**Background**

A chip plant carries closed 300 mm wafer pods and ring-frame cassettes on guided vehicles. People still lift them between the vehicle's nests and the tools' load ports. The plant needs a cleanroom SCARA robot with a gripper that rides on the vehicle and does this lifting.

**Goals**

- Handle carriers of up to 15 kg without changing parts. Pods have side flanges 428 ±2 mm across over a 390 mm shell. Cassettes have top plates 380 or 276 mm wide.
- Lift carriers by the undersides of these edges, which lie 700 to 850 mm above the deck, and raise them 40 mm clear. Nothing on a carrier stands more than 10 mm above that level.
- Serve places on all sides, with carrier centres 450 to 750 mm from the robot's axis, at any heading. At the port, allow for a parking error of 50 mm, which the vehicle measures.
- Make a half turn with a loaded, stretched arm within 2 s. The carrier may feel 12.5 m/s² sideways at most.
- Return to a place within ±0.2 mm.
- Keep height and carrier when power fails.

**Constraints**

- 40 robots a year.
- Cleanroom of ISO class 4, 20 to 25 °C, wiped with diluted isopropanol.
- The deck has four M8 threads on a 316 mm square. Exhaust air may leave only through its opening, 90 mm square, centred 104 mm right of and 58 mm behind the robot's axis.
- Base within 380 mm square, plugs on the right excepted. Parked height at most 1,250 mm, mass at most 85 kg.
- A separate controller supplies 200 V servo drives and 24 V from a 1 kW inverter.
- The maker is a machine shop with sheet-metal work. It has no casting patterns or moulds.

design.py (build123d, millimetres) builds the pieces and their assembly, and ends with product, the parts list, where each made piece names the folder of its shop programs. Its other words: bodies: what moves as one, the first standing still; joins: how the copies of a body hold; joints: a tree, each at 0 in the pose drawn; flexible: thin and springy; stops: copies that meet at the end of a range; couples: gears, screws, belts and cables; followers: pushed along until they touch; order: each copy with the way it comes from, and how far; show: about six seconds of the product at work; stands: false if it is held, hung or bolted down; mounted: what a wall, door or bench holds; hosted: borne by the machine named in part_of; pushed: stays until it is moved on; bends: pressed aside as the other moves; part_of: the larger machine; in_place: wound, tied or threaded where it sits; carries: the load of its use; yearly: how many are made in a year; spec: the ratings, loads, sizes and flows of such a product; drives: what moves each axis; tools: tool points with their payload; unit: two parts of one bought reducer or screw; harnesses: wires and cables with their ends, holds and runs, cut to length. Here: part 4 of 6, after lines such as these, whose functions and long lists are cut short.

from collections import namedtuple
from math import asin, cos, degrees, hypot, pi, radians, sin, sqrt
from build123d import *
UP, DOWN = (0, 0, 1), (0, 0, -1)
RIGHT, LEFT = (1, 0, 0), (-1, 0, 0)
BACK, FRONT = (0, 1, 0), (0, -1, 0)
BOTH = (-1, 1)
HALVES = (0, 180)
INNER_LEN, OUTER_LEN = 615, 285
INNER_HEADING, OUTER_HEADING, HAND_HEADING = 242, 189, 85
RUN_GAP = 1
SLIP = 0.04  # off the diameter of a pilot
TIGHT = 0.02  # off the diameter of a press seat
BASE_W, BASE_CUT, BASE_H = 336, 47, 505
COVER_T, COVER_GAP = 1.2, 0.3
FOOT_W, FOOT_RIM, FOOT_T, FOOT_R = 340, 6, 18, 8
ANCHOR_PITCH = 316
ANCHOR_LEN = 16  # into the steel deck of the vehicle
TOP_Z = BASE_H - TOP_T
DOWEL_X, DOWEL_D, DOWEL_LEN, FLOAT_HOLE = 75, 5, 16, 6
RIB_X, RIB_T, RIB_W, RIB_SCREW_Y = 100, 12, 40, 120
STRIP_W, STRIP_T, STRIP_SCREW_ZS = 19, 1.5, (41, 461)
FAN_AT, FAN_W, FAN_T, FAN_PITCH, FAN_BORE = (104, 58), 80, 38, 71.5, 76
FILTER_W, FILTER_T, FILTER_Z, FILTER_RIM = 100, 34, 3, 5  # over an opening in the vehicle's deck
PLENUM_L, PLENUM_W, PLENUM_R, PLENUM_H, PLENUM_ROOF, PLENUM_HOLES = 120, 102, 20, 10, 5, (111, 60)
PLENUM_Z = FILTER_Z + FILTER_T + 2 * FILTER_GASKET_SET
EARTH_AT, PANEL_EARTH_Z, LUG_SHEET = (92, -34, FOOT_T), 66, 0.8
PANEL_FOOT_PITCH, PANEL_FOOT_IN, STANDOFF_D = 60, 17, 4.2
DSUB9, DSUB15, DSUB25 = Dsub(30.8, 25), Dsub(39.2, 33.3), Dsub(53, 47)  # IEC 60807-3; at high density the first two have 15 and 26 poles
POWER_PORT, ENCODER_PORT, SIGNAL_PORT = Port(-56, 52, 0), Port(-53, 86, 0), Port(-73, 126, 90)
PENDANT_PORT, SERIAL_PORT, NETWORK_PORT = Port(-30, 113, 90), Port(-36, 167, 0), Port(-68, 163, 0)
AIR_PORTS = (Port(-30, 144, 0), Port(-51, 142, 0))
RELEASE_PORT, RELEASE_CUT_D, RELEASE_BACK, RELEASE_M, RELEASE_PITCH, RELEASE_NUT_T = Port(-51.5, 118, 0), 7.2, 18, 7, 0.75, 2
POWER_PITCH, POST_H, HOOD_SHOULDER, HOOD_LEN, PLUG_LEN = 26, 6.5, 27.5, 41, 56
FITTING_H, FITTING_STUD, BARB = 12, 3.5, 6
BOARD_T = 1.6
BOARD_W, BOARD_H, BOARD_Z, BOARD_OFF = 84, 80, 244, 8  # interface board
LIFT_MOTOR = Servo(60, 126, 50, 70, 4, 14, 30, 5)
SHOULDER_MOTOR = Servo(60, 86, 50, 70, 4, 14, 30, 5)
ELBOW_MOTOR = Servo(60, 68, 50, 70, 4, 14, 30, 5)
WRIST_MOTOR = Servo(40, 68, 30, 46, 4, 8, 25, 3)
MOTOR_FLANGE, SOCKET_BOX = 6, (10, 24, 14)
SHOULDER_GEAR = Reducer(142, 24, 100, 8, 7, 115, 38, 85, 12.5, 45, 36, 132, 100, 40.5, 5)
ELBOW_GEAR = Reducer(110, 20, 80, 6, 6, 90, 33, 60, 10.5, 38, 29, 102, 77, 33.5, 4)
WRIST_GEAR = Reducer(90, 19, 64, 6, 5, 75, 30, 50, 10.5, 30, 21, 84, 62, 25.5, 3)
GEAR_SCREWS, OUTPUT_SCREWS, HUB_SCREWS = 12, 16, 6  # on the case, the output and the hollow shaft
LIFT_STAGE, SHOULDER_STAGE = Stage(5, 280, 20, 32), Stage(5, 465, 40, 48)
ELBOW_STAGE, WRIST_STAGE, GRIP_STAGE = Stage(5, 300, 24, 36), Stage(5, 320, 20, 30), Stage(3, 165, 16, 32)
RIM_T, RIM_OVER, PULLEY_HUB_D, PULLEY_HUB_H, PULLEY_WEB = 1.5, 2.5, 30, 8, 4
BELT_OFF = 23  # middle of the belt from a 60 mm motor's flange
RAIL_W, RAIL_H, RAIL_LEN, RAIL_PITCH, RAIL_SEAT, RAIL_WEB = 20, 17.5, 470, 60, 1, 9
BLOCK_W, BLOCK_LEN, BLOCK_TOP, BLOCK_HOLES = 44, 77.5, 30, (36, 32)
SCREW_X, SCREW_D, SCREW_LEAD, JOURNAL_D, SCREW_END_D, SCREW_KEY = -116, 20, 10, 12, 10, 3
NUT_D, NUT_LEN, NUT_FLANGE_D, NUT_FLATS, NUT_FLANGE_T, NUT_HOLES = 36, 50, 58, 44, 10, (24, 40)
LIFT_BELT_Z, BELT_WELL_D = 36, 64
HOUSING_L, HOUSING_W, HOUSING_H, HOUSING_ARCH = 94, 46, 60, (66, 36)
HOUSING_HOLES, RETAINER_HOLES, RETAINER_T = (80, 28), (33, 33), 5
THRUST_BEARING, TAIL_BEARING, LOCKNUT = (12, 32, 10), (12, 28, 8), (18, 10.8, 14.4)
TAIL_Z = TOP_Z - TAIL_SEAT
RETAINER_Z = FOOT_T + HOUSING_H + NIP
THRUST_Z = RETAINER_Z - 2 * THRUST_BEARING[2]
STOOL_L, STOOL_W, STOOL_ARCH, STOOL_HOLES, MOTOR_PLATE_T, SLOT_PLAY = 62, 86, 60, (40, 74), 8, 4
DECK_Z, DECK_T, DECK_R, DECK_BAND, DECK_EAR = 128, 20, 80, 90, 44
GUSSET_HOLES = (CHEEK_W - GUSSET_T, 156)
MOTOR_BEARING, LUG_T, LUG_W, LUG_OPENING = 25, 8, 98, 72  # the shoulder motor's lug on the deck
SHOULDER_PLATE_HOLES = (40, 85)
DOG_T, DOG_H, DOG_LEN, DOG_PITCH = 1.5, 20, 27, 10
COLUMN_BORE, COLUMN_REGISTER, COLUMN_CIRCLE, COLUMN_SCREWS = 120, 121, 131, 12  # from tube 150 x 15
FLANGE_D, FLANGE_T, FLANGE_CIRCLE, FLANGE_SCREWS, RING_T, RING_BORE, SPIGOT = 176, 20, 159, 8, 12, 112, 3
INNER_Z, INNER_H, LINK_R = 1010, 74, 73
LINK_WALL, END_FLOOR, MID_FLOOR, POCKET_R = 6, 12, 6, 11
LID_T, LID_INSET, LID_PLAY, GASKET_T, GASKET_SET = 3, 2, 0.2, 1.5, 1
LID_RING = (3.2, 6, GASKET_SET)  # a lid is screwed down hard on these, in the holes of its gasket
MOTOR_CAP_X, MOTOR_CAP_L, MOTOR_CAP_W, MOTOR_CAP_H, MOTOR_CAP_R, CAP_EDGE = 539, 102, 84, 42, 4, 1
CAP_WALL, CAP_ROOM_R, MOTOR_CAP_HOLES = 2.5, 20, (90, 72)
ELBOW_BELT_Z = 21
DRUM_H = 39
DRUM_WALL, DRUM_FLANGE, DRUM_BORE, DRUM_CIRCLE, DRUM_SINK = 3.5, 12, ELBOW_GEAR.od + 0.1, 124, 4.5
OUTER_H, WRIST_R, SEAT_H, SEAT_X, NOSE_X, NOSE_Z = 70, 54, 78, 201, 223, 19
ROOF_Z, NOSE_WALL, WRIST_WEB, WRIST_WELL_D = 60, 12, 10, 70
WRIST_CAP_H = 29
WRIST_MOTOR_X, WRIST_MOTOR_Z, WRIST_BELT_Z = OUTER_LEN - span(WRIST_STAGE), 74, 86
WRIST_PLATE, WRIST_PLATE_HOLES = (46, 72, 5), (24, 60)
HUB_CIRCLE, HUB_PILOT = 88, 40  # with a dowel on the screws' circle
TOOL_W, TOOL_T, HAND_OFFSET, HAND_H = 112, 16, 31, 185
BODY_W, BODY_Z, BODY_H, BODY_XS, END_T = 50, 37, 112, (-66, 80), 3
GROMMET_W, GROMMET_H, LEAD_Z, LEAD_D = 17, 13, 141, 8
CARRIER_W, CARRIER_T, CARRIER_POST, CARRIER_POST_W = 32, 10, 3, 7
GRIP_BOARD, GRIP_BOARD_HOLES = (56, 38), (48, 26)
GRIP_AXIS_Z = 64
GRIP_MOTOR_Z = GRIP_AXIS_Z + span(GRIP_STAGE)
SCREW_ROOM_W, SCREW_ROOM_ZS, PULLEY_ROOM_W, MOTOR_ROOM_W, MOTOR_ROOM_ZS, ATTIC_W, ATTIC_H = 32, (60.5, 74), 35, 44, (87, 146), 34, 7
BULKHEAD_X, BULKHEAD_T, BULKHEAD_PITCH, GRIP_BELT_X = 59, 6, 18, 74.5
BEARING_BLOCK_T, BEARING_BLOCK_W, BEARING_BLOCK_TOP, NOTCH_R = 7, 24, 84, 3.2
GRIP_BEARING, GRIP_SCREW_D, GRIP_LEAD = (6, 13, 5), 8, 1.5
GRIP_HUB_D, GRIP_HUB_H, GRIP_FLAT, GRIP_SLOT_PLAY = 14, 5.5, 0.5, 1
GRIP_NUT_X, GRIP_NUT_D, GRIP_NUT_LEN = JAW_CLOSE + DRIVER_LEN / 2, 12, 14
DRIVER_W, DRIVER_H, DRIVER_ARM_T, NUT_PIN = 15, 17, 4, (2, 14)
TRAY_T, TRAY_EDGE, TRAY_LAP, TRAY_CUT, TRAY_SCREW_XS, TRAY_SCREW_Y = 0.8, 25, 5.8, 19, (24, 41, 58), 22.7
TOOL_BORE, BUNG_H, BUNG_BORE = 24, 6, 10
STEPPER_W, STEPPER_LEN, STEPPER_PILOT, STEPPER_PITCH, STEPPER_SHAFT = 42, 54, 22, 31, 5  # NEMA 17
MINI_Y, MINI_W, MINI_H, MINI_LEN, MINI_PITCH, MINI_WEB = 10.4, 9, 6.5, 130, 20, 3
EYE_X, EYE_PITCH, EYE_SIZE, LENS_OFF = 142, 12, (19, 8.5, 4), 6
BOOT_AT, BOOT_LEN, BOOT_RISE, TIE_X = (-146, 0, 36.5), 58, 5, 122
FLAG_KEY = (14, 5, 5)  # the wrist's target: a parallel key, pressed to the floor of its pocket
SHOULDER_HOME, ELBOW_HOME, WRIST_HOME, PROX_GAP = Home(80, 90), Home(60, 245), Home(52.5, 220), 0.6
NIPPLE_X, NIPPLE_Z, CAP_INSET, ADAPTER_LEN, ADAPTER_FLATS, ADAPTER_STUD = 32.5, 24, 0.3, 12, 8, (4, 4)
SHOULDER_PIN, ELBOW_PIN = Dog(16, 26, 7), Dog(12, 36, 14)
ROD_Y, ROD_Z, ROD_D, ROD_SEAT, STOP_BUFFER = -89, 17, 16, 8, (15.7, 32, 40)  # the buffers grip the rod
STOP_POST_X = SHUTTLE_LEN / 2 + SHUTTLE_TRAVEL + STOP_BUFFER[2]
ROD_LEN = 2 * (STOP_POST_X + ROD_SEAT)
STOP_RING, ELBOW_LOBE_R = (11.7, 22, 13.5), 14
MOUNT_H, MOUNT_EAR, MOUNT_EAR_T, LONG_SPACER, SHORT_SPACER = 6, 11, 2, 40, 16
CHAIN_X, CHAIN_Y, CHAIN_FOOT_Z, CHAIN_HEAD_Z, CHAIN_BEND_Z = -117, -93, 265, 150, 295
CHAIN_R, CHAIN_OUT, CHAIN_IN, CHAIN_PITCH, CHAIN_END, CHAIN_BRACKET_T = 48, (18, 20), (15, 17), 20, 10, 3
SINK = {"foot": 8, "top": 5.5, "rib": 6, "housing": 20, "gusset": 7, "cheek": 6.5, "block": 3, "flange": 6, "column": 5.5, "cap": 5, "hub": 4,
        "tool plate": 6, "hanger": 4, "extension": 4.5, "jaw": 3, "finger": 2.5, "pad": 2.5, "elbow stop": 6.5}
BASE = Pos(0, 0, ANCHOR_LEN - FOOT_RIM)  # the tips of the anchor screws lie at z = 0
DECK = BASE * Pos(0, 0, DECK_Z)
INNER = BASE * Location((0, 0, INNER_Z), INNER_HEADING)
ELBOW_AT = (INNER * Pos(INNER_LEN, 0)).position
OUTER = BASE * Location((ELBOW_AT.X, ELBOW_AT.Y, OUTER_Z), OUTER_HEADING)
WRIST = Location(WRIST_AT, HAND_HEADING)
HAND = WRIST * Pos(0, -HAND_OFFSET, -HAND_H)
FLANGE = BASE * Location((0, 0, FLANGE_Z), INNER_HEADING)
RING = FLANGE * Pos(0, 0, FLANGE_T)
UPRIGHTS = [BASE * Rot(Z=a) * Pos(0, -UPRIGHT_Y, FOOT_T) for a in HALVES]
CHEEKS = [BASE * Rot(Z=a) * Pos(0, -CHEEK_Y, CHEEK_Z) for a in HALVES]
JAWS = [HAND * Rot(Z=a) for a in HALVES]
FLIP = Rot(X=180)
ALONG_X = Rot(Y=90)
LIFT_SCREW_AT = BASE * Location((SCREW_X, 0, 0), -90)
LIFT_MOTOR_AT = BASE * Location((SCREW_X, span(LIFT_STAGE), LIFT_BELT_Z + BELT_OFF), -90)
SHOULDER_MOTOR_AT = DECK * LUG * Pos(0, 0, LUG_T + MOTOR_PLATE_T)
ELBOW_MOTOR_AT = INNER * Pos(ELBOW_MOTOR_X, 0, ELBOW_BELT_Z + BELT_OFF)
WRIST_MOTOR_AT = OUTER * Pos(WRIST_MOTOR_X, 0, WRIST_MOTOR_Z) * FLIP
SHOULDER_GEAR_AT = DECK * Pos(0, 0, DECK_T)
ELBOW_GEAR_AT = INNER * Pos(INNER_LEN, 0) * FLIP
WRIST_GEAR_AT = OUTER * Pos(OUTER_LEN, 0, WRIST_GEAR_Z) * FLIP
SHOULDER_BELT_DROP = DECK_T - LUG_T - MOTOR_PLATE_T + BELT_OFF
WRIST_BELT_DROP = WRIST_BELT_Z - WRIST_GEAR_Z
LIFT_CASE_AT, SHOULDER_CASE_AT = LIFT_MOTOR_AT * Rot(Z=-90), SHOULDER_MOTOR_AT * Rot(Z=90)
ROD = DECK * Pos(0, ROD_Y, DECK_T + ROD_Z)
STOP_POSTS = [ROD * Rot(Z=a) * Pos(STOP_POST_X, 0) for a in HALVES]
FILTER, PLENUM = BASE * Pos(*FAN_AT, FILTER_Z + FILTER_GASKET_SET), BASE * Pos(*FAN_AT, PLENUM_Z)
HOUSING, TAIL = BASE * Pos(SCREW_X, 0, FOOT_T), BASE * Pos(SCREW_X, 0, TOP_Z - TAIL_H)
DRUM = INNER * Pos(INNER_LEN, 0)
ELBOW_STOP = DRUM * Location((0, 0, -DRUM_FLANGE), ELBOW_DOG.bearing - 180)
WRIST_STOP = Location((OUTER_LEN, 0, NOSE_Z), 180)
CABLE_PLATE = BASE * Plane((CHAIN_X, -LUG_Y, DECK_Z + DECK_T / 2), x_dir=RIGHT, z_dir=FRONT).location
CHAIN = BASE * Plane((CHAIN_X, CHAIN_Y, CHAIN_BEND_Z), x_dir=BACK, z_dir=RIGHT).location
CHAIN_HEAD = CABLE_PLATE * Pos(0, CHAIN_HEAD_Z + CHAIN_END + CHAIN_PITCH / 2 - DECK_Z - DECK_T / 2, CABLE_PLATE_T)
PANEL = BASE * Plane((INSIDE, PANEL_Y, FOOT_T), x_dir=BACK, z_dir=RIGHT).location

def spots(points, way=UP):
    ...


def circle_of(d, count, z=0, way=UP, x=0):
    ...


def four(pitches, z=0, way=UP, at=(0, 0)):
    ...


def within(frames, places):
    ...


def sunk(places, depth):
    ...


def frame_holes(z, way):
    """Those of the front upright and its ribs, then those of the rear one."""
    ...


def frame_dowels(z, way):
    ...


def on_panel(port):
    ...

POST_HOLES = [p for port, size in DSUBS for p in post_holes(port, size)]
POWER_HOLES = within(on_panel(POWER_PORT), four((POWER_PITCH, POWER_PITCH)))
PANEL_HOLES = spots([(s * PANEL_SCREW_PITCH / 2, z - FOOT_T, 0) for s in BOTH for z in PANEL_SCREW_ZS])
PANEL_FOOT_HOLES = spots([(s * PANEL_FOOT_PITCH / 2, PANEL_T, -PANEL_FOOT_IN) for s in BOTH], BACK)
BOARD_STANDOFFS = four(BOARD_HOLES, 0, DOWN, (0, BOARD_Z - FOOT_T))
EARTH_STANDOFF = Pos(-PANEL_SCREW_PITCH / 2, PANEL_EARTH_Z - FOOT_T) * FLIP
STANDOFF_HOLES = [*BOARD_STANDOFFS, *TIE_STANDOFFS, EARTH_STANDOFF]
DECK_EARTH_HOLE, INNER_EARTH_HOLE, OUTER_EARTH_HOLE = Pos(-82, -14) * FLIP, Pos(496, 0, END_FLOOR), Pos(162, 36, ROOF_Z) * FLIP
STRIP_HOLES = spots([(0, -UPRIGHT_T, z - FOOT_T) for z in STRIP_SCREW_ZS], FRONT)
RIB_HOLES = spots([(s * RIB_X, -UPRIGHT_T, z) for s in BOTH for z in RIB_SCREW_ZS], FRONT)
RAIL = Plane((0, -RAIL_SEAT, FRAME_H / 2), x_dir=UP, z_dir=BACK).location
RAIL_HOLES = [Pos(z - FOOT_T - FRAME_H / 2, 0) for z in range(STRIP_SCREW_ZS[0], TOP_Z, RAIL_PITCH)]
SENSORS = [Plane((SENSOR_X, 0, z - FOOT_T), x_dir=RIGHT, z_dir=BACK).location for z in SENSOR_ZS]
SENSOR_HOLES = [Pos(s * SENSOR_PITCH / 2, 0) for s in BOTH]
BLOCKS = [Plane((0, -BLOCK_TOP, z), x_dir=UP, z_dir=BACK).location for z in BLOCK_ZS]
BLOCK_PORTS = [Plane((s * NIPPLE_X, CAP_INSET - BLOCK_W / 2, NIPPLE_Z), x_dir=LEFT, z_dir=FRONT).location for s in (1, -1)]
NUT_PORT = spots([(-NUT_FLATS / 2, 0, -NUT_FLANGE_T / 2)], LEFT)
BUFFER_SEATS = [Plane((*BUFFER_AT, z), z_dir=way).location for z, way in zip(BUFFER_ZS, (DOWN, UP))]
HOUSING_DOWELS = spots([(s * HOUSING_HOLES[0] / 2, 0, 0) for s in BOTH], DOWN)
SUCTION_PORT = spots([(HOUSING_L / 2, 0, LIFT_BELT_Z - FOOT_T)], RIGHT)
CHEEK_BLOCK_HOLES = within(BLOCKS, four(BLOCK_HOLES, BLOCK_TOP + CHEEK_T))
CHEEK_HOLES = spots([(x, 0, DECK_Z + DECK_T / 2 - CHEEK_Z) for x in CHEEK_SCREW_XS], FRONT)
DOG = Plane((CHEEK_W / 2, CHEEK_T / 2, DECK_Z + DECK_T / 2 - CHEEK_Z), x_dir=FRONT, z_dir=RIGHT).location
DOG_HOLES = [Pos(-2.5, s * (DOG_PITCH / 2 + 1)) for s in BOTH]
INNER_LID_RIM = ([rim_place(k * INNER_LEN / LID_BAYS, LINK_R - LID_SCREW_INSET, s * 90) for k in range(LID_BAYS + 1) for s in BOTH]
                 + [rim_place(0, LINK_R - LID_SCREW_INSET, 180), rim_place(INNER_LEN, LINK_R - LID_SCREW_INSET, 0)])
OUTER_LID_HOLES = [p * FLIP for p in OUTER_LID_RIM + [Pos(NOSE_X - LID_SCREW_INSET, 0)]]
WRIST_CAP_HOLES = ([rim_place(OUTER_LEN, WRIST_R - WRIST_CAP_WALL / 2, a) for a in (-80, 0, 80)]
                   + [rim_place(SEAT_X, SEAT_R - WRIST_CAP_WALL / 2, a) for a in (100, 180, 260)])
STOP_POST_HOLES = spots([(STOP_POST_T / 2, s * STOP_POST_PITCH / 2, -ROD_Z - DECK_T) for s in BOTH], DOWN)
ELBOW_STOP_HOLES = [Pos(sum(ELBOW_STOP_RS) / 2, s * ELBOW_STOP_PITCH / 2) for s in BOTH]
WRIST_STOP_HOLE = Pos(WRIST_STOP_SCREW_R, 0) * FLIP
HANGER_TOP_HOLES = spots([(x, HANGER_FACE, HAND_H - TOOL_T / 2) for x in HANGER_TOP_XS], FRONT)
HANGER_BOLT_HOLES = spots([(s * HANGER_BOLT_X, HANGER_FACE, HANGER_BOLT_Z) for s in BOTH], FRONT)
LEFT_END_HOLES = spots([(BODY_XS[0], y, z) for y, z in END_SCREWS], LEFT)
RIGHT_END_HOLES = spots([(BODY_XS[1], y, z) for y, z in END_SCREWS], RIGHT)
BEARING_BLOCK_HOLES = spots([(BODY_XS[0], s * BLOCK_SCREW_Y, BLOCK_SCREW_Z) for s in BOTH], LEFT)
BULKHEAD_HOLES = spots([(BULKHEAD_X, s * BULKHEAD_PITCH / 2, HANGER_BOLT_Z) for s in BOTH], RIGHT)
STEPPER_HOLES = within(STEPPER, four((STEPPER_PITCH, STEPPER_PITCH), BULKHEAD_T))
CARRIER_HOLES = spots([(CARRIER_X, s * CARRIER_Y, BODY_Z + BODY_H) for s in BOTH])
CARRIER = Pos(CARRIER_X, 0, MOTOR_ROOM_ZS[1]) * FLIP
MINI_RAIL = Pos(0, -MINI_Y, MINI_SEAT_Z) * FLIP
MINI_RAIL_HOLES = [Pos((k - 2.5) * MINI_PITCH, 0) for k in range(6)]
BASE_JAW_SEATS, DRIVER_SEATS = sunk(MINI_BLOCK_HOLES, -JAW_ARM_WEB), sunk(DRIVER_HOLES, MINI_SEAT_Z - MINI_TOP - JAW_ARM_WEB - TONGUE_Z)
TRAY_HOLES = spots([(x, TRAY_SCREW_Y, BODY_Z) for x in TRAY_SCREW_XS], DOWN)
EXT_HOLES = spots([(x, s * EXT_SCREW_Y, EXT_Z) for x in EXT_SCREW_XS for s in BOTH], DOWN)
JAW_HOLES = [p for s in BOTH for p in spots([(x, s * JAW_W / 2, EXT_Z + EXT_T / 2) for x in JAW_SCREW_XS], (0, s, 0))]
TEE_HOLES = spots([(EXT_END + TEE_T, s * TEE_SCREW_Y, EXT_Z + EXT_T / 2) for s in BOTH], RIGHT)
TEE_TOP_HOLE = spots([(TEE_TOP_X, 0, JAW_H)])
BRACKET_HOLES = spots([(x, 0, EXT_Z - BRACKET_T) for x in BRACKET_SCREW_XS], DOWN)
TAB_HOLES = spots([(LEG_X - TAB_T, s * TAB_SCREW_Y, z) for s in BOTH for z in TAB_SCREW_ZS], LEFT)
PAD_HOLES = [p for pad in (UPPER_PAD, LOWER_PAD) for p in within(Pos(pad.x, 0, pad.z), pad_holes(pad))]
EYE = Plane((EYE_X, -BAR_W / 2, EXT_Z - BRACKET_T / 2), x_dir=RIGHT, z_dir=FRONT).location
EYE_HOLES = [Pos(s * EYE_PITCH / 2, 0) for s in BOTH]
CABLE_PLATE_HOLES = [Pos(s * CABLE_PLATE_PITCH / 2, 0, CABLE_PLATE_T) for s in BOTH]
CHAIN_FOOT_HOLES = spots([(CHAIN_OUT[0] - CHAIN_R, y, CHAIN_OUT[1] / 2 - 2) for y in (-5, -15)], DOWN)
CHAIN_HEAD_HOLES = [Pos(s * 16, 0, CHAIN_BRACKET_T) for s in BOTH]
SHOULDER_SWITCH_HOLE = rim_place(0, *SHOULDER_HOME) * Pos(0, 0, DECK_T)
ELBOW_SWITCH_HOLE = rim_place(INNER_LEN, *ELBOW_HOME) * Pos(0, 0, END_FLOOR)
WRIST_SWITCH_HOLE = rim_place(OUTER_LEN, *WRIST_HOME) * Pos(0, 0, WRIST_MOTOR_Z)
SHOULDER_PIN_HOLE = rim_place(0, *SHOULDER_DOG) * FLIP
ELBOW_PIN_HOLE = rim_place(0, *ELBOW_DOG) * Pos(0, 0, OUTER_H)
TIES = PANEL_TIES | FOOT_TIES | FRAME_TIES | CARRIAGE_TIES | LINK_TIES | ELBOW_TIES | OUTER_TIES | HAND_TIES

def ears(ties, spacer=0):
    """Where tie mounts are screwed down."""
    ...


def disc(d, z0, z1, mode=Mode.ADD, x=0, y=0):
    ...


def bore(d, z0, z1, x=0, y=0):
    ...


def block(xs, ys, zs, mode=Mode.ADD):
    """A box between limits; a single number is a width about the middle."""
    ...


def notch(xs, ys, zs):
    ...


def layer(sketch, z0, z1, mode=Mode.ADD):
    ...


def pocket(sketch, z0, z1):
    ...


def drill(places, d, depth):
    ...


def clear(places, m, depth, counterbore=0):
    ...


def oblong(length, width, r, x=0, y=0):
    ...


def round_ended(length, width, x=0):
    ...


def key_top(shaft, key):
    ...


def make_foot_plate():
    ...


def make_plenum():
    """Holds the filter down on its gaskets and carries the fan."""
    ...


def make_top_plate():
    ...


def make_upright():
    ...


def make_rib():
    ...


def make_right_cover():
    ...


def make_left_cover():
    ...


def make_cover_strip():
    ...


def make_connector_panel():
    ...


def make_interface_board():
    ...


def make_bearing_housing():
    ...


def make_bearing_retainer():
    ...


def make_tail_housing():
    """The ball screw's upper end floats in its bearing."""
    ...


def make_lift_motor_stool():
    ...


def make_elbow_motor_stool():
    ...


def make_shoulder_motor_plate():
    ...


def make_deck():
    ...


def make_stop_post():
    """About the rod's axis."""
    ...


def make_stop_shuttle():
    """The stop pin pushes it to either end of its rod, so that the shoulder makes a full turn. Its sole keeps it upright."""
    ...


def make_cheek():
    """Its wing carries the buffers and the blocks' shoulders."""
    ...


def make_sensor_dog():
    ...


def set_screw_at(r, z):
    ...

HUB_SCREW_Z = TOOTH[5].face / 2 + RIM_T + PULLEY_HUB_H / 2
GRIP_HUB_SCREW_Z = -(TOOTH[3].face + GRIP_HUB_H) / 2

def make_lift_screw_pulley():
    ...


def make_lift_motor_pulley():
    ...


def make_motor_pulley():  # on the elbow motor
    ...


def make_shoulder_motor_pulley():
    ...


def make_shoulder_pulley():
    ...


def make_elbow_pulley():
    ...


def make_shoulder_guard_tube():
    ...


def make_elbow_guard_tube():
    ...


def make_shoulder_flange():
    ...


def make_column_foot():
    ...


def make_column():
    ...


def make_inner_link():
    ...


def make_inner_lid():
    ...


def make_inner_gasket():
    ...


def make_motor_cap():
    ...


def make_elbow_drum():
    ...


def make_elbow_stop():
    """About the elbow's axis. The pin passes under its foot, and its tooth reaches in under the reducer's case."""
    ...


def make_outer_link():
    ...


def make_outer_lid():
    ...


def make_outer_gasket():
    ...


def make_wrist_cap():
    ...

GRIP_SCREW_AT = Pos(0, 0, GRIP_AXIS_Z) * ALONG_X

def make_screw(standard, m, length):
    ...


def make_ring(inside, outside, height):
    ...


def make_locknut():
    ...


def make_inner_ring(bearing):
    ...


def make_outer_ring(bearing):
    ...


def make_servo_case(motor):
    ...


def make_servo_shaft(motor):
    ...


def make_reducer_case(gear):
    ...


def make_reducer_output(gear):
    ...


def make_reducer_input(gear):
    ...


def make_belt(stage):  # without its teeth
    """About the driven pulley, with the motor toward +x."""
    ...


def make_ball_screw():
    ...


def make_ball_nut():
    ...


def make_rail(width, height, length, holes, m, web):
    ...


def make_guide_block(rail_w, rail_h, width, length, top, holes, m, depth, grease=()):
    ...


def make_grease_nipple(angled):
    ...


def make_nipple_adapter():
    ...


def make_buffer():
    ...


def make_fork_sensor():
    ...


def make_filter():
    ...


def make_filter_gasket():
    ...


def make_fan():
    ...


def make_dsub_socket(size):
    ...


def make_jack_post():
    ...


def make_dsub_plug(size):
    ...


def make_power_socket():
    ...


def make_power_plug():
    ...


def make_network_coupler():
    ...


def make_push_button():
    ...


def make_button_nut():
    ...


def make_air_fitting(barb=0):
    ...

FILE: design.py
def make_stepper_shaft():
    with BuildPart() as p:
        disc(STEPPER_SHAFT, -14.9, 20)
        notch((STEPPER_SHAFT / 2 - GRIP_FLAT, STEPPER_SHAFT), STEPPER_SHAFT, (8, 20))
    return p.part


def make_grip_screw():
    left, shoulder, right = BODY_XS[0] - END_T + 0.5, BODY_XS[0] + BEARING_BLOCK_T, GRIP_BELT_X + 4.5
    with BuildPart() as p:
        disc(GRIP_BEARING[0] - SLIP / 4, left, right)
        disc(GRIP_BEARING[0] + 0.4 * TIGHT, shoulder - GRIP_BEARING[2], BULKHEAD_X + GRIP_BEARING[2])
        disc(GRIP_SCREW_D, shoulder, BULKHEAD_X)
        notch((GRIP_BEARING[0] / 2 - GRIP_FLAT, GRIP_SCREW_D), GRIP_SCREW_D, (BULKHEAD_X + BULKHEAD_T + RUN_GAP, right))
        notch(1, GRIP_SCREW_D, (left, left + 1.5))  # for a screwdriver
    return p.part


def make_grommet():
    with BuildPart() as p:
        with BuildSketch(Plane.YZ):
            RectangleRounded(GROMMET_W, 2 * GROMMET_H, 4)
            split(bisect_by=Plane.XZ)
        extrude(amount=END_T, dir=RIGHT)
        block((END_T, END_T + 1.5), GROMMET_W + 4, (-GROMMET_H - 2, MOTOR_ROOM_ZS[1] - BODY_Z - BODY_H))
        block((-1, 0), GROMMET_W + 1, (-GROMMET_H, 0))
        drill(spots([(-1, 0, LEAD_Z - BODY_Z - BODY_H)], LEFT), LEAD_D, END_T + 3)
    return p.part


def make_carrier_sensor():
    length, height, thickness = EYE_SIZE
    with BuildPart() as p:
        layer(oblong(length, height, 1), 0, thickness)
        drill(spots([(-LENS_OFF, -height / 2, thickness / 2)], FRONT), 3, 0.5)  # lens
        clear(sunk(EYE_HOLES, -thickness), 2, thickness)
    return p.part


def make_flag_key():
    with BuildPart() as p:
        layer(round_ended(*FLAG_KEY[:2]), 0, FLAG_KEY[2])
    return p.part


def make_wrist_bung():
    with BuildPart() as p:
        disc(TOOL_BORE + 0.4, 0, BUNG_H)
        disc(TOOL_BORE + 3, -1, 0)
        bore(BUNG_BORE, -1, BUNG_H)
    return p.part


def make_tie_mount():
    with BuildPart() as p:
        block(11, 8, (0, MOUNT_H))
        layer(oblong(11, MOUNT_EAR + 8, 2, 0, MOUNT_EAR / 2), 0, MOUNT_EAR_T)
        notch(5.5, 8, (MOUNT_EAR_T, MOUNT_H - 1.8))
        clear([Pos(0, MOUNT_EAR, MOUNT_EAR_T)], 3, MOUNT_EAR_T)
    return p.part


def make_energy_chain():
    """About the middle of its bend, with the fixed end bracket toward -x."""
    fixed, moving = (z + CHAIN_END - CHAIN_BEND_Z for z in (CHAIN_FOOT_Z, CHAIN_HEAD_Z))
    with BuildPart() as p:
        with BuildLine() as path:
            Line((-CHAIN_R, fixed), (-CHAIN_R, 0))
            ThreePointArc((-CHAIN_R, 0), (0, CHAIN_R), (CHAIN_R, 0))
            Line((CHAIN_R, 0), (CHAIN_R, moving))
        with BuildSketch(Plane((-CHAIN_R, fixed, 0), x_dir=RIGHT, z_dir=BACK)):
            Rectangle(*CHAIN_OUT)
            Rectangle(*CHAIN_IN, mode=Mode.SUBTRACT)
        track = path.wire()
        sweep(path=track)
        links = round(track.length / CHAIN_PITCH)
        with Locations(*[Plane(track @ (k / links), x_dir=track % (k / links), z_dir=UP) for k in range(2, links - 1)]):
            Box(CHAIN_PITCH / 2, CHAIN_OUT[0] + 2, CHAIN_IN[1], mode=Mode.SUBTRACT)
        block((CHAIN_IN[0] / 2 - CHAIN_R, CHAIN_OUT[0] + 6 - CHAIN_R), (fixed, 0), (CHAIN_OUT[1] / 2 - 2, CHAIN_OUT[1] / 2 + 1))
        clear(CHAIN_FOOT_HOLES, 3, CHAIN_BRACKET_T)
    return p.part


def make_chain_bracket():
    with BuildPart() as p:
        layer(oblong(42, CHAIN_PITCH, 3), 0, CHAIN_BRACKET_T)
        clear(CHAIN_HEAD_HOLES, 3, CHAIN_BRACKET_T)
    return p.part


def make_spacer(length):
    with BuildPart() as p:
        with BuildSketch():
            RegularPolygon(2.75, 6, major_radius=False)
        extrude(amount=-length)
        disc(3, -length - 5, -length)
        bore(3, -7, 0)
    return p.part


def make_connector_boot():
    with BuildPart() as p:
        layer(oblong(11, 14, 5), 0, 16)
        loft([Pos(0, 0, 16) * oblong(11, 14, 5), Pos(0, 0, 28) * oblong(20, 18, 3)])
        layer(oblong(20, 18, 3), 28, BOOT_LEN)
        pocket(oblong(17.6, 15.6, 2), BOOT_LEN - 8, BOOT_LEN)
    return p.part


# ---- Places of the drives' parts
LIFT_PULLEY_AT = LIFT_SCREW_AT * Pos(0, 0, LIFT_BELT_Z) * FLIP
SHOULDER_PULLEY_AT = SHOULDER_GEAR_AT * Pos(0, 0, -SHOULDER_BELT_DROP)
ELBOW_PULLEY_AT = ELBOW_GEAR_AT * Pos(0, 0, -ELBOW_BELT_Z)
WRIST_PULLEY_AT = WRIST_GEAR_AT * Pos(0, 0, -WRIST_BELT_DROP)
ON_SHAFT = Pos(0, 0, -BELT_OFF)
WRIST_MOTOR_PULLEY_AT = OUTER * Pos(WRIST_MOTOR_X, 0, WRIST_BELT_Z)
GRIP_SCREW_PULLEY_AT = HAND * Pos(GRIP_BELT_X, 0, GRIP_AXIS_Z) * ALONG_X
GRIP_MOTOR_PULLEY_AT = HAND * Pos(GRIP_BELT_X, 0, GRIP_MOTOR_Z) * ALONG_X * FLIP
THRUST_BEARINGS = [BASE * Pos(SCREW_X, 0, THRUST_Z + k * THRUST_BEARING[2]) for k in range(2)]
GRIP_BEARINGS = [HAND * GRIP_SCREW_AT * Pos(0, 0, x) for x in (BODY_XS[0] + BEARING_BLOCK_T - GRIP_BEARING[2], BULKHEAD_X)]
GRIP_NUTS = within(JAWS, [GRIP_SCREW_AT * Pos(0, 0, GRIP_NUT_X - GRIP_NUT_LEN / 2)])
NUT_PINS = within(JAWS, spots([(GRIP_NUT_X, -NUT_PIN[1] / 2, GRIP_AXIS_Z + GRIP_NUT_D / 2)], BACK))
ADAPTERS = within(CHEEKS, [block_at * port for block_at, port in zip(BLOCKS, BLOCK_PORTS)])
TAIL_SEATS = within(TAIL, four(RETAINER_HOLES, 0, DOWN))
SWITCH_SEATS = [DECK * SHOULDER_SWITCH_HOLE, INNER * ELBOW_SWITCH_HOLE, OUTER * WRIST_SWITCH_HOLE]
HOME_SWITCHES = [SWITCH_SEATS[0] * Pos(0, 0, SHOULDER_GEAR.face - SHOULDER_PIN.proud - PROX_GAP) * FLIP,
                 SWITCH_SEATS[1] * Pos(0, 0, ELBOW_PIN.proud + PROX_GAP - RUN_GAP - DRUM_H - END_FLOOR),
                 SWITCH_SEATS[2] * Pos(0, 0, NOSE_Z + PROX_GAP - RUN_GAP - WRIST_MOTOR_Z)]
SUCTION_AT = HOUSING * SUCTION_PORT[0]
PANEL_EARTH = PANEL * EARTH_STANDOFF * Pos(0, 0, BOARD_OFF)
LINK_EARTHS = [DECK * DECK_EARTH_HOLE, INNER * INNER_EARTH_HOLE, OUTER * OUTER_EARTH_HOLE]
LID_RINGS = within(INNER, sunk(INNER_LID_RIM, LID_T + GASKET_SET - INNER_H)) + within(OUTER, sunk(OUTER_LID_HOLES, LID_T + GASKET_SET))
ANCHORS = within(BASE, four((ANCHOR_PITCH, ANCHOR_PITCH), FOOT_RIM))
LIFT_STOOL_SEATS = within(LIFT_MOTOR_AT, four(STOOL_HOLES))
SHOULDER_PLATE_SEATS = within(SHOULDER_MOTOR_AT, four(SHOULDER_PLATE_HOLES))
ELBOW_STOOL_SEATS = within(ELBOW_MOTOR_AT, four(STOOL_HOLES))
WRIST_PLATE_SEATS = within(WRIST_MOTOR_AT, four(WRIST_PLATE_HOLES, -WRIST_PLATE[2], DOWN))
WASHER = {4: (4.3, 9, 0.8), 5: (5.3, 10, 1)}


def motor_screws(at, motor, length=12):
    return "ISO4762", motor.screw, length, within(at, circle_of(motor.circle, 4, MOTOR_FLANGE))


def case_screws(at, gear, length):
    return "ISO4762", gear.screw, length, within(at, circle_of(gear.case_circle, GEAR_SCREWS, gear.flange))


def pulley_screws(at, gear):
    return "ISO4762", 3, 10, within(at, circle_of(gear.hub_circle, HUB_SCREWS, -gear.boss - gear.stub - PULLEY_WEB, DOWN))


def key_screw(at, shaft, key, z=HUB_SCREW_Z):
    return "ISO4026", 4, 5, [at * set_screw_at(key_top(shaft, key) + 5, z)]


# ---- Screws: standard, size, length and the places of their heads
SCREWS = {
    "Anchor screw": ("ISO4762", 8, ANCHOR_LEN, ANCHORS),
    "Foot screw": ("ISO4762", 5, 20, within(BASE, frame_holes(SINK["foot"], DOWN))),
    "Top screw": ("ISO4762", 5, 20, within(BASE, frame_holes(BASE_H - SINK["top"], UP))),
    "Rib screw": ("ISO4762", 5, 20, within(UPRIGHTS, sunk(RIB_HOLES, SINK["rib"]))),
    "Rail screw": ("ISO4762", 5, 16, within(UPRIGHTS, within(RAIL, sunk(RAIL_HOLES, -RAIL_WEB)))),
    "Strip screw": ("ISO7380", 5, 8, within(UPRIGHTS, sunk(STRIP_HOLES, -COVER_T - STRIP_T))),
    "Sensor screw": ("ISO4762", 3, 10, within(UPRIGHTS[0], within(SENSORS, sunk(SENSOR_HOLES, -4)))),
    "Plenum screw": ("ISO4762", 3, 16, within(PLENUM, four(PLENUM_HOLES, PLENUM_H))),
    "Fan screw": ("ISO4762", 4, 45, within(PLENUM, four((FAN_PITCH, FAN_PITCH), PLENUM_H + FAN_T))),
    "Earth screw": ("ISO4762", 4, 8, sunk([BASE * Pos(EARTH_AT)], -LUG_SHEET)),
    "Panel earth screw": ("ISO7045", 3, 6, sunk([PANEL_EARTH], -LUG_SHEET)),
    "Link earth screw": ("ISO4762", 4, 6, sunk(LINK_EARTHS, -LUG_SHEET)),
    "Panel foot screw": ("ISO4762", 4, 10, within(PANEL, PANEL_FOOT_HOLES)),
    "Panel screw": ("ISO7045", 3, 5, within(PANEL, sunk(PANEL_HOLES, -COVER_T))),
    "Socket screw": ("ISO7045", 3, 6, within(PANEL, sunk(POWER_HOLES, -2.5))),
    "Plug screw": ("ISO7045", 3, 25, within(PANEL, sunk(POST_HOLES[:6], -HOOD_SHOULDER))),
    "Interface board screw": ("ISO7045", 3, 6, within(PANEL, sunk(BOARD_STANDOFFS, -BOARD_OFF - BOARD_T))),
    "Housing screw": ("ISO4762", 6, 50, within(BASE, four(HOUSING_HOLES, FOOT_T + HOUSING_H - SINK["housing"], UP, (SCREW_X, 0)))),
    "Retainer screw": ("ISO4762", 4, 12, within(BASE, four(RETAINER_HOLES, RETAINER_Z + RETAINER_T, UP, (SCREW_X, 0)))),
    "Tail screw": ("ISO4762", 4, 20, sunk(TAIL_SEATS, -WASHER[4][2])),
    "Lift stool screw": ("ISO4762", 5, 50, sunk(LIFT_STOOL_SEATS, -WASHER[5][2])),
    "Lift motor screw": motor_screws(LIFT_MOTOR_AT, LIFT_MOTOR),
    "Lift motor set screw": key_screw(LIFT_MOTOR_AT * ON_SHAFT, LIFT_MOTOR.shaft, LIFT_MOTOR.key),
    "Lift pulley set screw": key_screw(LIFT_PULLEY_AT, SCREW_END_D, SCREW_KEY),
    "Nut screw": ("ISO4762", 5, 30, within(DECK, four(NUT_HOLES, DECK_T, UP, (SCREW_X, 0)))),
    "Gusset screw": ("ISO4762", 6, 25, within(DECK, four(GUSSET_HOLES, DECK_T - SINK["gusset"]))),
    "Cheek screw": ("ISO4762", 6, 20, within(CHEEKS, sunk(CHEEK_HOLES, SINK["cheek"]))),
    "Block screw": ("ISO4762", 5, 16, within(CHEEKS, sunk(CHEEK_BLOCK_HOLES, SINK["block"]))),
    "Dog screw": ("ISO4762", 3, 6, within(CHEEKS[0] * DOG, sunk(DOG_HOLES, -DOG_T))),
    "Shoulder plate screw": ("ISO4762", 5, 16, sunk(SHOULDER_PLATE_SEATS, -WASHER[5][2])),
    "Shoulder motor screw": motor_screws(SHOULDER_MOTOR_AT, SHOULDER_MOTOR),
    "Shoulder motor set screw": key_screw(SHOULDER_MOTOR_AT * ON_SHAFT, SHOULDER_MOTOR.shaft, SHOULDER_MOTOR.key),
    "Shoulder case screw": case_screws(SHOULDER_GEAR_AT, SHOULDER_GEAR, 35),
    "Shoulder pulley screw": pulley_screws(SHOULDER_GEAR_AT, SHOULDER_GEAR),
    "Shoulder output screw": ("ISO4762", 5, 25, within(FLANGE, circle_of(SHOULDER_GEAR.out_circle, OUTPUT_SCREWS, FLANGE_T + SPIGOT - SINK["flange"]))),
    "Flange screw": ("ISO4762", 6, 25, within(RING, circle_of(FLANGE_CIRCLE, FLANGE_SCREWS, RING_T))),
    "Column foot screw": ("ISO4762", 5, 16, within(RING, circle_of(COLUMN_CIRCLE, COLUMN_SCREWS, SINK["column"], DOWN))),
    "Column top screw": ("ISO4762", 5, 20, within(INNER, circle_of(COLUMN_CIRCLE, COLUMN_SCREWS, END_FLOOR))),
    "Drum screw": ("ISO4762", 4, 16, within(INNER, circle_of(DRUM_CIRCLE, 4, END_FLOOR - DRUM_SINK, UP, INNER_LEN))),
    "Elbow stool screw": ("ISO4762", 5, 40, sunk(ELBOW_STOOL_SEATS, -WASHER[5][2])),
    "Elbow motor screw": motor_screws(ELBOW_MOTOR_AT, ELBOW_MOTOR),
    "Elbow motor set screw": key_screw(ELBOW_MOTOR_AT * ON_SHAFT, ELBOW_MOTOR.shaft, ELBOW_MOTOR.key),
    "Elbow case screw": case_screws(ELBOW_GEAR_AT, ELBOW_GEAR, 30),
    "Elbow pulley screw": pulley_screws(ELBOW_GEAR_AT, ELBOW_GEAR),
    "Elbow output screw": ("ISO4762", 4, 25, within(OUTER, circle_of(ELBOW_GEAR.out_circle, OUTPUT_SCREWS, ROOF_Z, DOWN))),
    "Inner lid screw": ("ISO10642", 3, 10, within(INNER, sunk(INNER_LID_RIM, -INNER_H))),
    "Motor cap screw": ("ISO4762", 3, 8, within(INNER, four(MOTOR_CAP_HOLES, INNER_H - LID_T, DOWN, (MOTOR_CAP_X, 0)))),
    "Wrist plate screw": ("ISO4762", 4, 16, sunk(WRIST_PLATE_SEATS, -WASHER[4][2])),
    "Wrist motor screw": motor_screws(WRIST_MOTOR_AT, WRIST_MOTOR, 10),
    "Wrist motor set screw": key_screw(WRIST_MOTOR_PULLEY_AT, WRIST_MOTOR.shaft, WRIST_MOTOR.key, 0),
    "Wrist case screw": case_screws(WRIST_GEAR_AT, WRIST_GEAR, 25),
    "Wrist pulley screw": pulley_screws(WRIST_GEAR_AT, WRIST_GEAR),
    "Wrist output screw": ("ISO4762", 3, 20, within(WRIST, circle_of(WRIST_GEAR.out_circle, OUTPUT_SCREWS, SINK["hub"], DOWN))),
    "Outer lid screw": ("ISO10642", 3, 10, within(OUTER, OUTER_LID_HOLES)),
    "Wrist cap screw": ("ISO4762", 3, 30, within(OUTER, sunk(WRIST_CAP_HOLES, SINK["cap"] - SEAT_H - WRIST_CAP_H))),
    "Tool plate screw": ("ISO4762", 5, 20, within(WRIST, circle_of(HUB_CIRCLE, 4, SINK["tool plate"] - TOOL_T, DOWN))),
    "Hanger screw": ("ISO4762", 4, 20, within(HAND, sunk(HANGER_TOP_HOLES, SINK["hanger"]))),
    "Gripper screw": ("ISO4762", 6, 25, within(HAND, HANGER_BOLT_HOLES)),
    "Left end screw": ("ISO7045", 3, 10, within(HAND, sunk(LEFT_END_HOLES, -END_T))),
    "Right end screw": ("ISO7045", 3, 10, within(HAND, sunk(RIGHT_END_HOLES, -END_T))),
    "Bearing block screw": ("ISO7045", 3, 8, within(HAND, sunk(BEARING_BLOCK_HOLES, -END_T))),
    "Bulkhead screw": ("ISO4762", 3, 12, within(HAND, sunk(BULKHEAD_HOLES, -BULKHEAD_T))),
    "Stepper screw": ("ISO4762", 3, 10, within(HAND, STEPPER_HOLES)),
    "Stepper set screw": ("ISO4026", 3, 4, [GRIP_MOTOR_PULLEY_AT * set_screw_at(STEPPER_SHAFT / 2 - GRIP_FLAT + 4, 0)]),
    "Grip pulley set screw": ("ISO4026", 3, 4, [GRIP_SCREW_PULLEY_AT * set_screw_at(GRIP_BEARING[0] / 2 - GRIP_FLAT + 4, GRIP_HUB_SCREW_Z)]),
    "Carrier screw": ("ISO4762", 5, 10, within(HAND, CARRIER_HOLES)),
    "Gripper board screw": ("ISO7045", 3, 8, within(HAND * CARRIER, four(GRIP_BOARD_HOLES, CARRIER_T + BOARD_T))),
    "Jaw rail screw": ("ISO4762", 3, 10, within(JAWS, within(MINI_RAIL, sunk(MINI_RAIL_HOLES, -MINI_WEB)))),

    "Base jaw screw": ("ISO4762", 3, 5, within(JAWS, BASE_JAW_SEATS)),
    "Driver screw": ("ISO4762", 3, 8, within(JAWS, DRIVER_SEATS)),
    "Tray screw": ("ISO4762", 2, 6, within(JAWS, sunk(TRAY_HOLES, -TRAY_T))),
    "Extension screw": ("ISO4762", 4, 10, within(JAWS, sunk(EXT_HOLES, SINK["extension"]))),
    "Jaw block screw": ("ISO4762", 3, 10, within(JAWS, sunk(JAW_HOLES, SINK["jaw"]))),
    "Tee screw": ("ISO4762", 3, 12, within(JAWS, TEE_HOLES)),
    "Tee top screw": ("ISO4762", 3, 16, within(JAWS, TEE_TOP_HOLE)),
    "Bracket screw": ("ISO4762", 4, 16, within(JAWS, BRACKET_HOLES)),
    "Finger screw": ("ISO4762", 2.5, 8, within(JAWS, sunk(TAB_HOLES, SINK["finger"]))),
    "Pad screw": ("ISO4762", 2, 6, within(JAWS, sunk(PAD_HOLES, SINK["pad"]))),
    "Cable plate screw": ("ISO4762", 4, 10, within(CABLE_PLATE, CABLE_PLATE_HOLES)),
    "Chain screw": ("ISO7380", 3, 6, within(CHAIN, CHAIN_FOOT_HOLES) + within(CHAIN_HEAD, CHAIN_HEAD_HOLES)),
    "Tie mount screw": ("ISO7380", 3, 6, ears(TIES.values(), -MOUNT_EAR_T)),
    "Stop post screw": ("ISO4762", 8, 40, within(STOP_POSTS, STOP_POST_HOLES)),
    "Elbow stop screw": ("ISO4762", 6, 16, within(ELBOW_STOP, sunk(ELBOW_STOP_HOLES, SINK["elbow stop"] - DRUM_FLANGE))),
    "Wrist stop screw": ("ISO10642", 4, 16, [OUTER * WRIST_STOP * WRIST_STOP_HOLE]),
    "Carrier sensor screw": ("ISO4762", 2, 8, within(JAWS[1] * EYE, sunk(EYE_HOLES, -EYE_SIZE[2]))),
}
# Screws are stainless A2-70, but for these of nickel-plated steel, class 10.9.
# These, and all screws in pulleys, motors and their mounts, go in with a low-outgassing threadlocker.
HIGH_TENSILE = [f"{name} screw" for name in ("Rail", "Block", "Shoulder case", "Shoulder output", "Flange", "Column foot", "Column top", "Drum", "Elbow case", "Elbow output",
                                             "Wrist case", "Wrist output", "Inner lid", "Stop post", "Elbow stop", "Hanger", "Jaw rail", "Base jaw", "Driver", "Finger")]


def placed(places, piece):
    return [place * piece for place in places]


def screws(name):
    standard, m, length, places = SCREWS[name]
    return placed(places, make_screw(standard, m, length))


if __name__ == "__main__":
    assembly = Compound(children=[
        BASE * make_foot_plate(),  # Foot plate-1
        *placed(UPRIGHTS, make_upright()),  # Upright
        *placed(within(UPRIGHTS, [Pos(s * RIB_X, 0) for s in BOTH]), make_rib()),  # Rib
        *placed(within(BASE, frame_dowels(FOOT_T - DOWEL_LEN / 2, UP) + frame_dowels(TOP_Z - DOWEL_LEN / 2, UP)), make_ring(0, DOWEL_D, DOWEL_LEN)),  # Frame dowel
        BASE * Pos(0, 0, TOP_Z) * make_top_plate(),  # Top plate-1
        BASE * Pos(0, 0, FOOT_RIM) * make_right_cover(),  # Right cover-1
        BASE * Location((0, 0, FOOT_RIM), 180) * make_left_cover(),  # Left cover-1
        *placed([BASE * Rot(Z=a) * Pos(0, -BASE_W / 2, FOOT_RIM) for a in HALVES], make_cover_strip()),  # Cover strip
        FILTER * make_filter(),  # Exhaust filter-1
        *placed([FILTER * FLIP, FILTER * Pos(0, 0, FILTER_T)], make_filter_gasket()),  # Filter gasket
        *placed(within(PLENUM, four(PLENUM_HOLES)), make_spacer(PLENUM_Z - FOOT_T)),  # Plenum spacer
        PLENUM * make_plenum(),  # Plenum-1
        PLENUM * Pos(0, 0, PLENUM_H) * make_fan(),  # Fan-1
        *placed(within(UPRIGHTS[0], SENSORS), make_fork_sensor()),  # Lift sensor
        PANEL * make_connector_panel(),  # Connector panel-1
        *placed(within(PANEL, STANDOFF_HOLES), make_ring(3, STANDOFF_D, BOARD_OFF)),  # Standoff
        PANEL * Pos(0, BOARD_Z - FOOT_T, -BOARD_OFF) * FLIP * make_interface_board(),  # Interface board-1
        PANEL * on_panel(POWER_PORT) * make_power_socket(),  # Power socket-1
        PANEL * on_panel(POWER_PORT) * Rot(Z=-25) * make_power_plug(),  # Power plug-1
        PANEL * on_panel(ENCODER_PORT) * make_dsub_socket(DSUB25),  # Encoder socket-1
        PANEL * on_panel(ENCODER_PORT) * make_dsub_plug(DSUB25),  # Encoder plug-1
        PANEL * on_panel(SIGNAL_PORT) * make_dsub_socket(DSUB15),  # Signal socket-1
        PANEL * on_panel(SIGNAL_PORT) * make_dsub_plug(DSUB15),  # Signal plug-1
        PANEL * on_panel(PENDANT_PORT) * make_dsub_socket(DSUB9),  # Pendant socket-1
        PANEL * on_panel(SERIAL_PORT) * make_dsub_socket(DSUB9),  # Service socket-1
        PANEL * on_panel(PENDANT_PORT) * make_dsub_plug(DSUB9),  # Bridging plug-1
        *placed(within(PANEL, POST_HOLES), make_jack_post()),  # Jack post
        PANEL * on_panel(NETWORK_PORT) * make_network_coupler(),  # Network coupler-1
        *placed([PANEL * on_panel(port) for port in AIR_PORTS], make_air_fitting(BARB)),  # Air fitting
        PANEL * on_panel(RELEASE_PORT) * make_push_button(),  # Brake release button-1
        PANEL * on_panel(RELEASE_PORT) * make_button_nut(),  # Button nut-1
        SUCTION_AT * make_air_fitting(),  # Suction fitting-1

        *placed(within(UPRIGHTS, [RAIL]), make_rail(RAIL_W, RAIL_H, RAIL_LEN, RAIL_HOLES, 5, RAIL_WEB)),  # Lift rail
        *placed(within(CHEEKS, BLOCKS), make_guide_block(RAIL_W, RAIL_H, BLOCK_W, BLOCK_LEN, BLOCK_TOP, BLOCK_HOLES, 5, 6, BLOCK_PORTS)),  # Lift block
        *placed(ADAPTERS, make_nipple_adapter()),  # Nipple adapter
        *placed(sunk(ADAPTERS, -ADAPTER_LEN), make_grease_nipple(angled=True)),  # Block nipple
        HOUSING * make_bearing_housing(),  # Bearing housing-1
        *placed(within(HOUSING, sunk(HOUSING_DOWELS, DOWEL_LEN / 2)), make_ring(0, DOWEL_D, DOWEL_LEN)),  # Housing dowel
        BASE * Pos(SCREW_X, 0, RETAINER_Z) * make_bearing_retainer(),  # Bearing retainer-1
        *placed(THRUST_BEARINGS, make_outer_ring(THRUST_BEARING)),  # Thrust outer ring
        *placed(THRUST_BEARINGS, make_inner_ring(THRUST_BEARING)),  # Thrust inner ring
        TAIL * make_tail_housing(),  # Tail housing-1
        BASE * Pos(SCREW_X, 0, TAIL_Z) * make_outer_ring(TAIL_BEARING),  # Tail outer ring-1
        BASE * Pos(SCREW_X, 0, TAIL_Z) * make_inner_ring(TAIL_BEARING),  # Tail inner ring-1
        LIFT_SCREW_AT * make_ball_screw(),  # Ball screw-1
        BASE * Pos(SCREW_X, 0, THRUST_Z) * FLIP * make_locknut(),  # Locknut-1
        BASE * Pos(SCREW_X, 0, DECK_Z) * make_ball_nut(),  # Ball nut-1
        BASE * Pos(SCREW_X, 0, DECK_Z) * NUT_PORT[0] * make_grease_nipple(angled=False),  # Nut nipple-1
        LIFT_PULLEY_AT * make_lift_screw_pulley(),  # Lift screw pulley-1
        LIFT_MOTOR_AT * make_lift_motor_stool(),  # Lift motor stool-1
        LIFT_CASE_AT * make_servo_case(LIFT_MOTOR),  # Lift motor case-1
        LIFT_MOTOR_AT * make_servo_shaft(LIFT_MOTOR),  # Lift motor shaft-1
        LIFT_MOTOR_AT * ON_SHAFT * make_lift_motor_pulley(),  # Lift motor pulley-1
        BASE * Location((SCREW_X, 0, LIFT_BELT_Z), 90) * make_belt(LIFT_STAGE),  # Lift belt-1

        DECK * make_deck(),  # Deck-1
        *placed(CHEEKS, make_cheek()),  # Cheek
        *placed(within(CHEEKS, BUFFER_SEATS), make_buffer()),  # Buffer
        CHEEKS[0] * DOG * make_sensor_dog(),  # Sensor dog-1
        *placed(STOP_POSTS, make_stop_post()),  # Stop post
        ROD * Pos(-ROD_LEN / 2, 0) * ALONG_X * make_ring(0, ROD_D - SLIP / 4, ROD_LEN),  # Stop rod-1
        *placed([ROD * Rot(Z=a) * Pos(-STOP_POST_X, 0) * ALONG_X for a in HALVES], make_ring(*STOP_BUFFER)),  # Stop buffer
        FLANGE * SHOULDER_PIN_HOLE * Pos(0, 0, SHOULDER_PIN.proud) * FLIP * make_ring(0, *SHOULDER_PIN[:2]),  # Shoulder stop pin-1
        ROD * make_stop_shuttle(),  # Stop shuttle-1
        SHOULDER_GEAR_AT * make_reducer_case(SHOULDER_GEAR),  # Shoulder reducer case-1
        SHOULDER_GEAR_AT * Rot(Z=INNER_HEADING) * make_reducer_output(SHOULDER_GEAR),  # Shoulder reducer output-1
        SHOULDER_GEAR_AT * make_reducer_input(SHOULDER_GEAR),  # Shoulder reducer input-1
        SHOULDER_PULLEY_AT * make_shoulder_pulley(),  # Shoulder pulley-1
        SHOULDER_PULLEY_AT * Rot(Z=MOTOR_BEARING) * make_belt(SHOULDER_STAGE),  # Shoulder belt-1
        SHOULDER_MOTOR_AT * make_shoulder_motor_plate(),  # Shoulder motor plate-1
        SHOULDER_CASE_AT * make_servo_case(SHOULDER_MOTOR),  # Shoulder motor case-1
        SHOULDER_MOTOR_AT * make_servo_shaft(SHOULDER_MOTOR),  # Shoulder motor shaft-1
        SHOULDER_MOTOR_AT * ON_SHAFT * make_shoulder_motor_pulley(),  # Shoulder motor pulley-1
        FLANGE * Pos(0, 0, SHOULDER_GEAR.pilot) * make_shoulder_guard_tube(),  # Shoulder guard tube-1
        FLANGE * make_shoulder_flange(),  # Shoulder flange-1
        RING * make_column_foot(),  # Column foot-1
        RING * Pos(0, 0, RING_T) * make_column(),  # Column-1

        INNER * make_inner_link(),  # Inner link-1
        INNER * Pos(0, 0, INNER_H - LID_T - GASKET_SET) * make_inner_gasket(),  # Inner gasket-1
        INNER * Pos(0, 0, INNER_H) * make_inner_lid(),  # Inner lid-1
        INNER * Pos(MOTOR_CAP_X, 0, INNER_H) * make_motor_cap(),  # Motor cap-1
        DRUM * make_elbow_drum(),  # Elbow drum-1
        ELBOW_STOP * make_elbow_stop(),  # Elbow stop-1
        OUTER * ELBOW_PIN_HOLE * Pos(0, 0, ELBOW_PIN.proud) * FLIP * make_ring(0, *ELBOW_PIN[:2]),  # Elbow stop pin-1
        OUTER * ELBOW_PIN_HOLE * make_ring(*STOP_RING),  # Stop ring-1
        ELBOW_GEAR_AT * make_reducer_case(ELBOW_GEAR),  # Elbow reducer case-1
        Location(ELBOW_AT, OUTER_HEADING) * FLIP * make_reducer_output(ELBOW_GEAR),  # Elbow reducer output-1
        ELBOW_GEAR_AT * make_reducer_input(ELBOW_GEAR),  # Elbow reducer input-1
        ELBOW_GEAR_AT * Pos(0, 0, ELBOW_GEAR.face + ELBOW_GEAR.pilot) * make_elbow_guard_tube(),  # Elbow guard tube-1
        ELBOW_PULLEY_AT * make_elbow_pulley(),  # Elbow pulley-1
        ELBOW_PULLEY_AT * Rot(Z=180) * make_belt(ELBOW_STAGE),  # Elbow belt-1
        ELBOW_MOTOR_AT * make_elbow_motor_stool(),  # Elbow motor stool-1
        ELBOW_MOTOR_AT * make_servo_case(ELBOW_MOTOR),  # Elbow motor case-1
        ELBOW_MOTOR_AT * make_servo_shaft(ELBOW_MOTOR),  # Elbow motor shaft-1
        ELBOW_MOTOR_AT * ON_SHAFT * make_motor_pulley(),  # Motor pulley-1

        OUTER * make_outer_link(),  # Outer link-1
        OUTER * Pos(0, 0, LID_T + GASKET_SET - GASKET_T) * make_outer_gasket(),  # Outer gasket-1
        OUTER * make_outer_lid(),  # Outer lid-1
        *placed(LID_RINGS, make_ring(*LID_RING)),  # Lid ring
        OUTER * Pos(0, 0, SEAT_H) * make_wrist_cap(),  # Wrist cap-1
        WRIST_GEAR_AT * make_reducer_case(WRIST_GEAR),  # Wrist reducer case-1
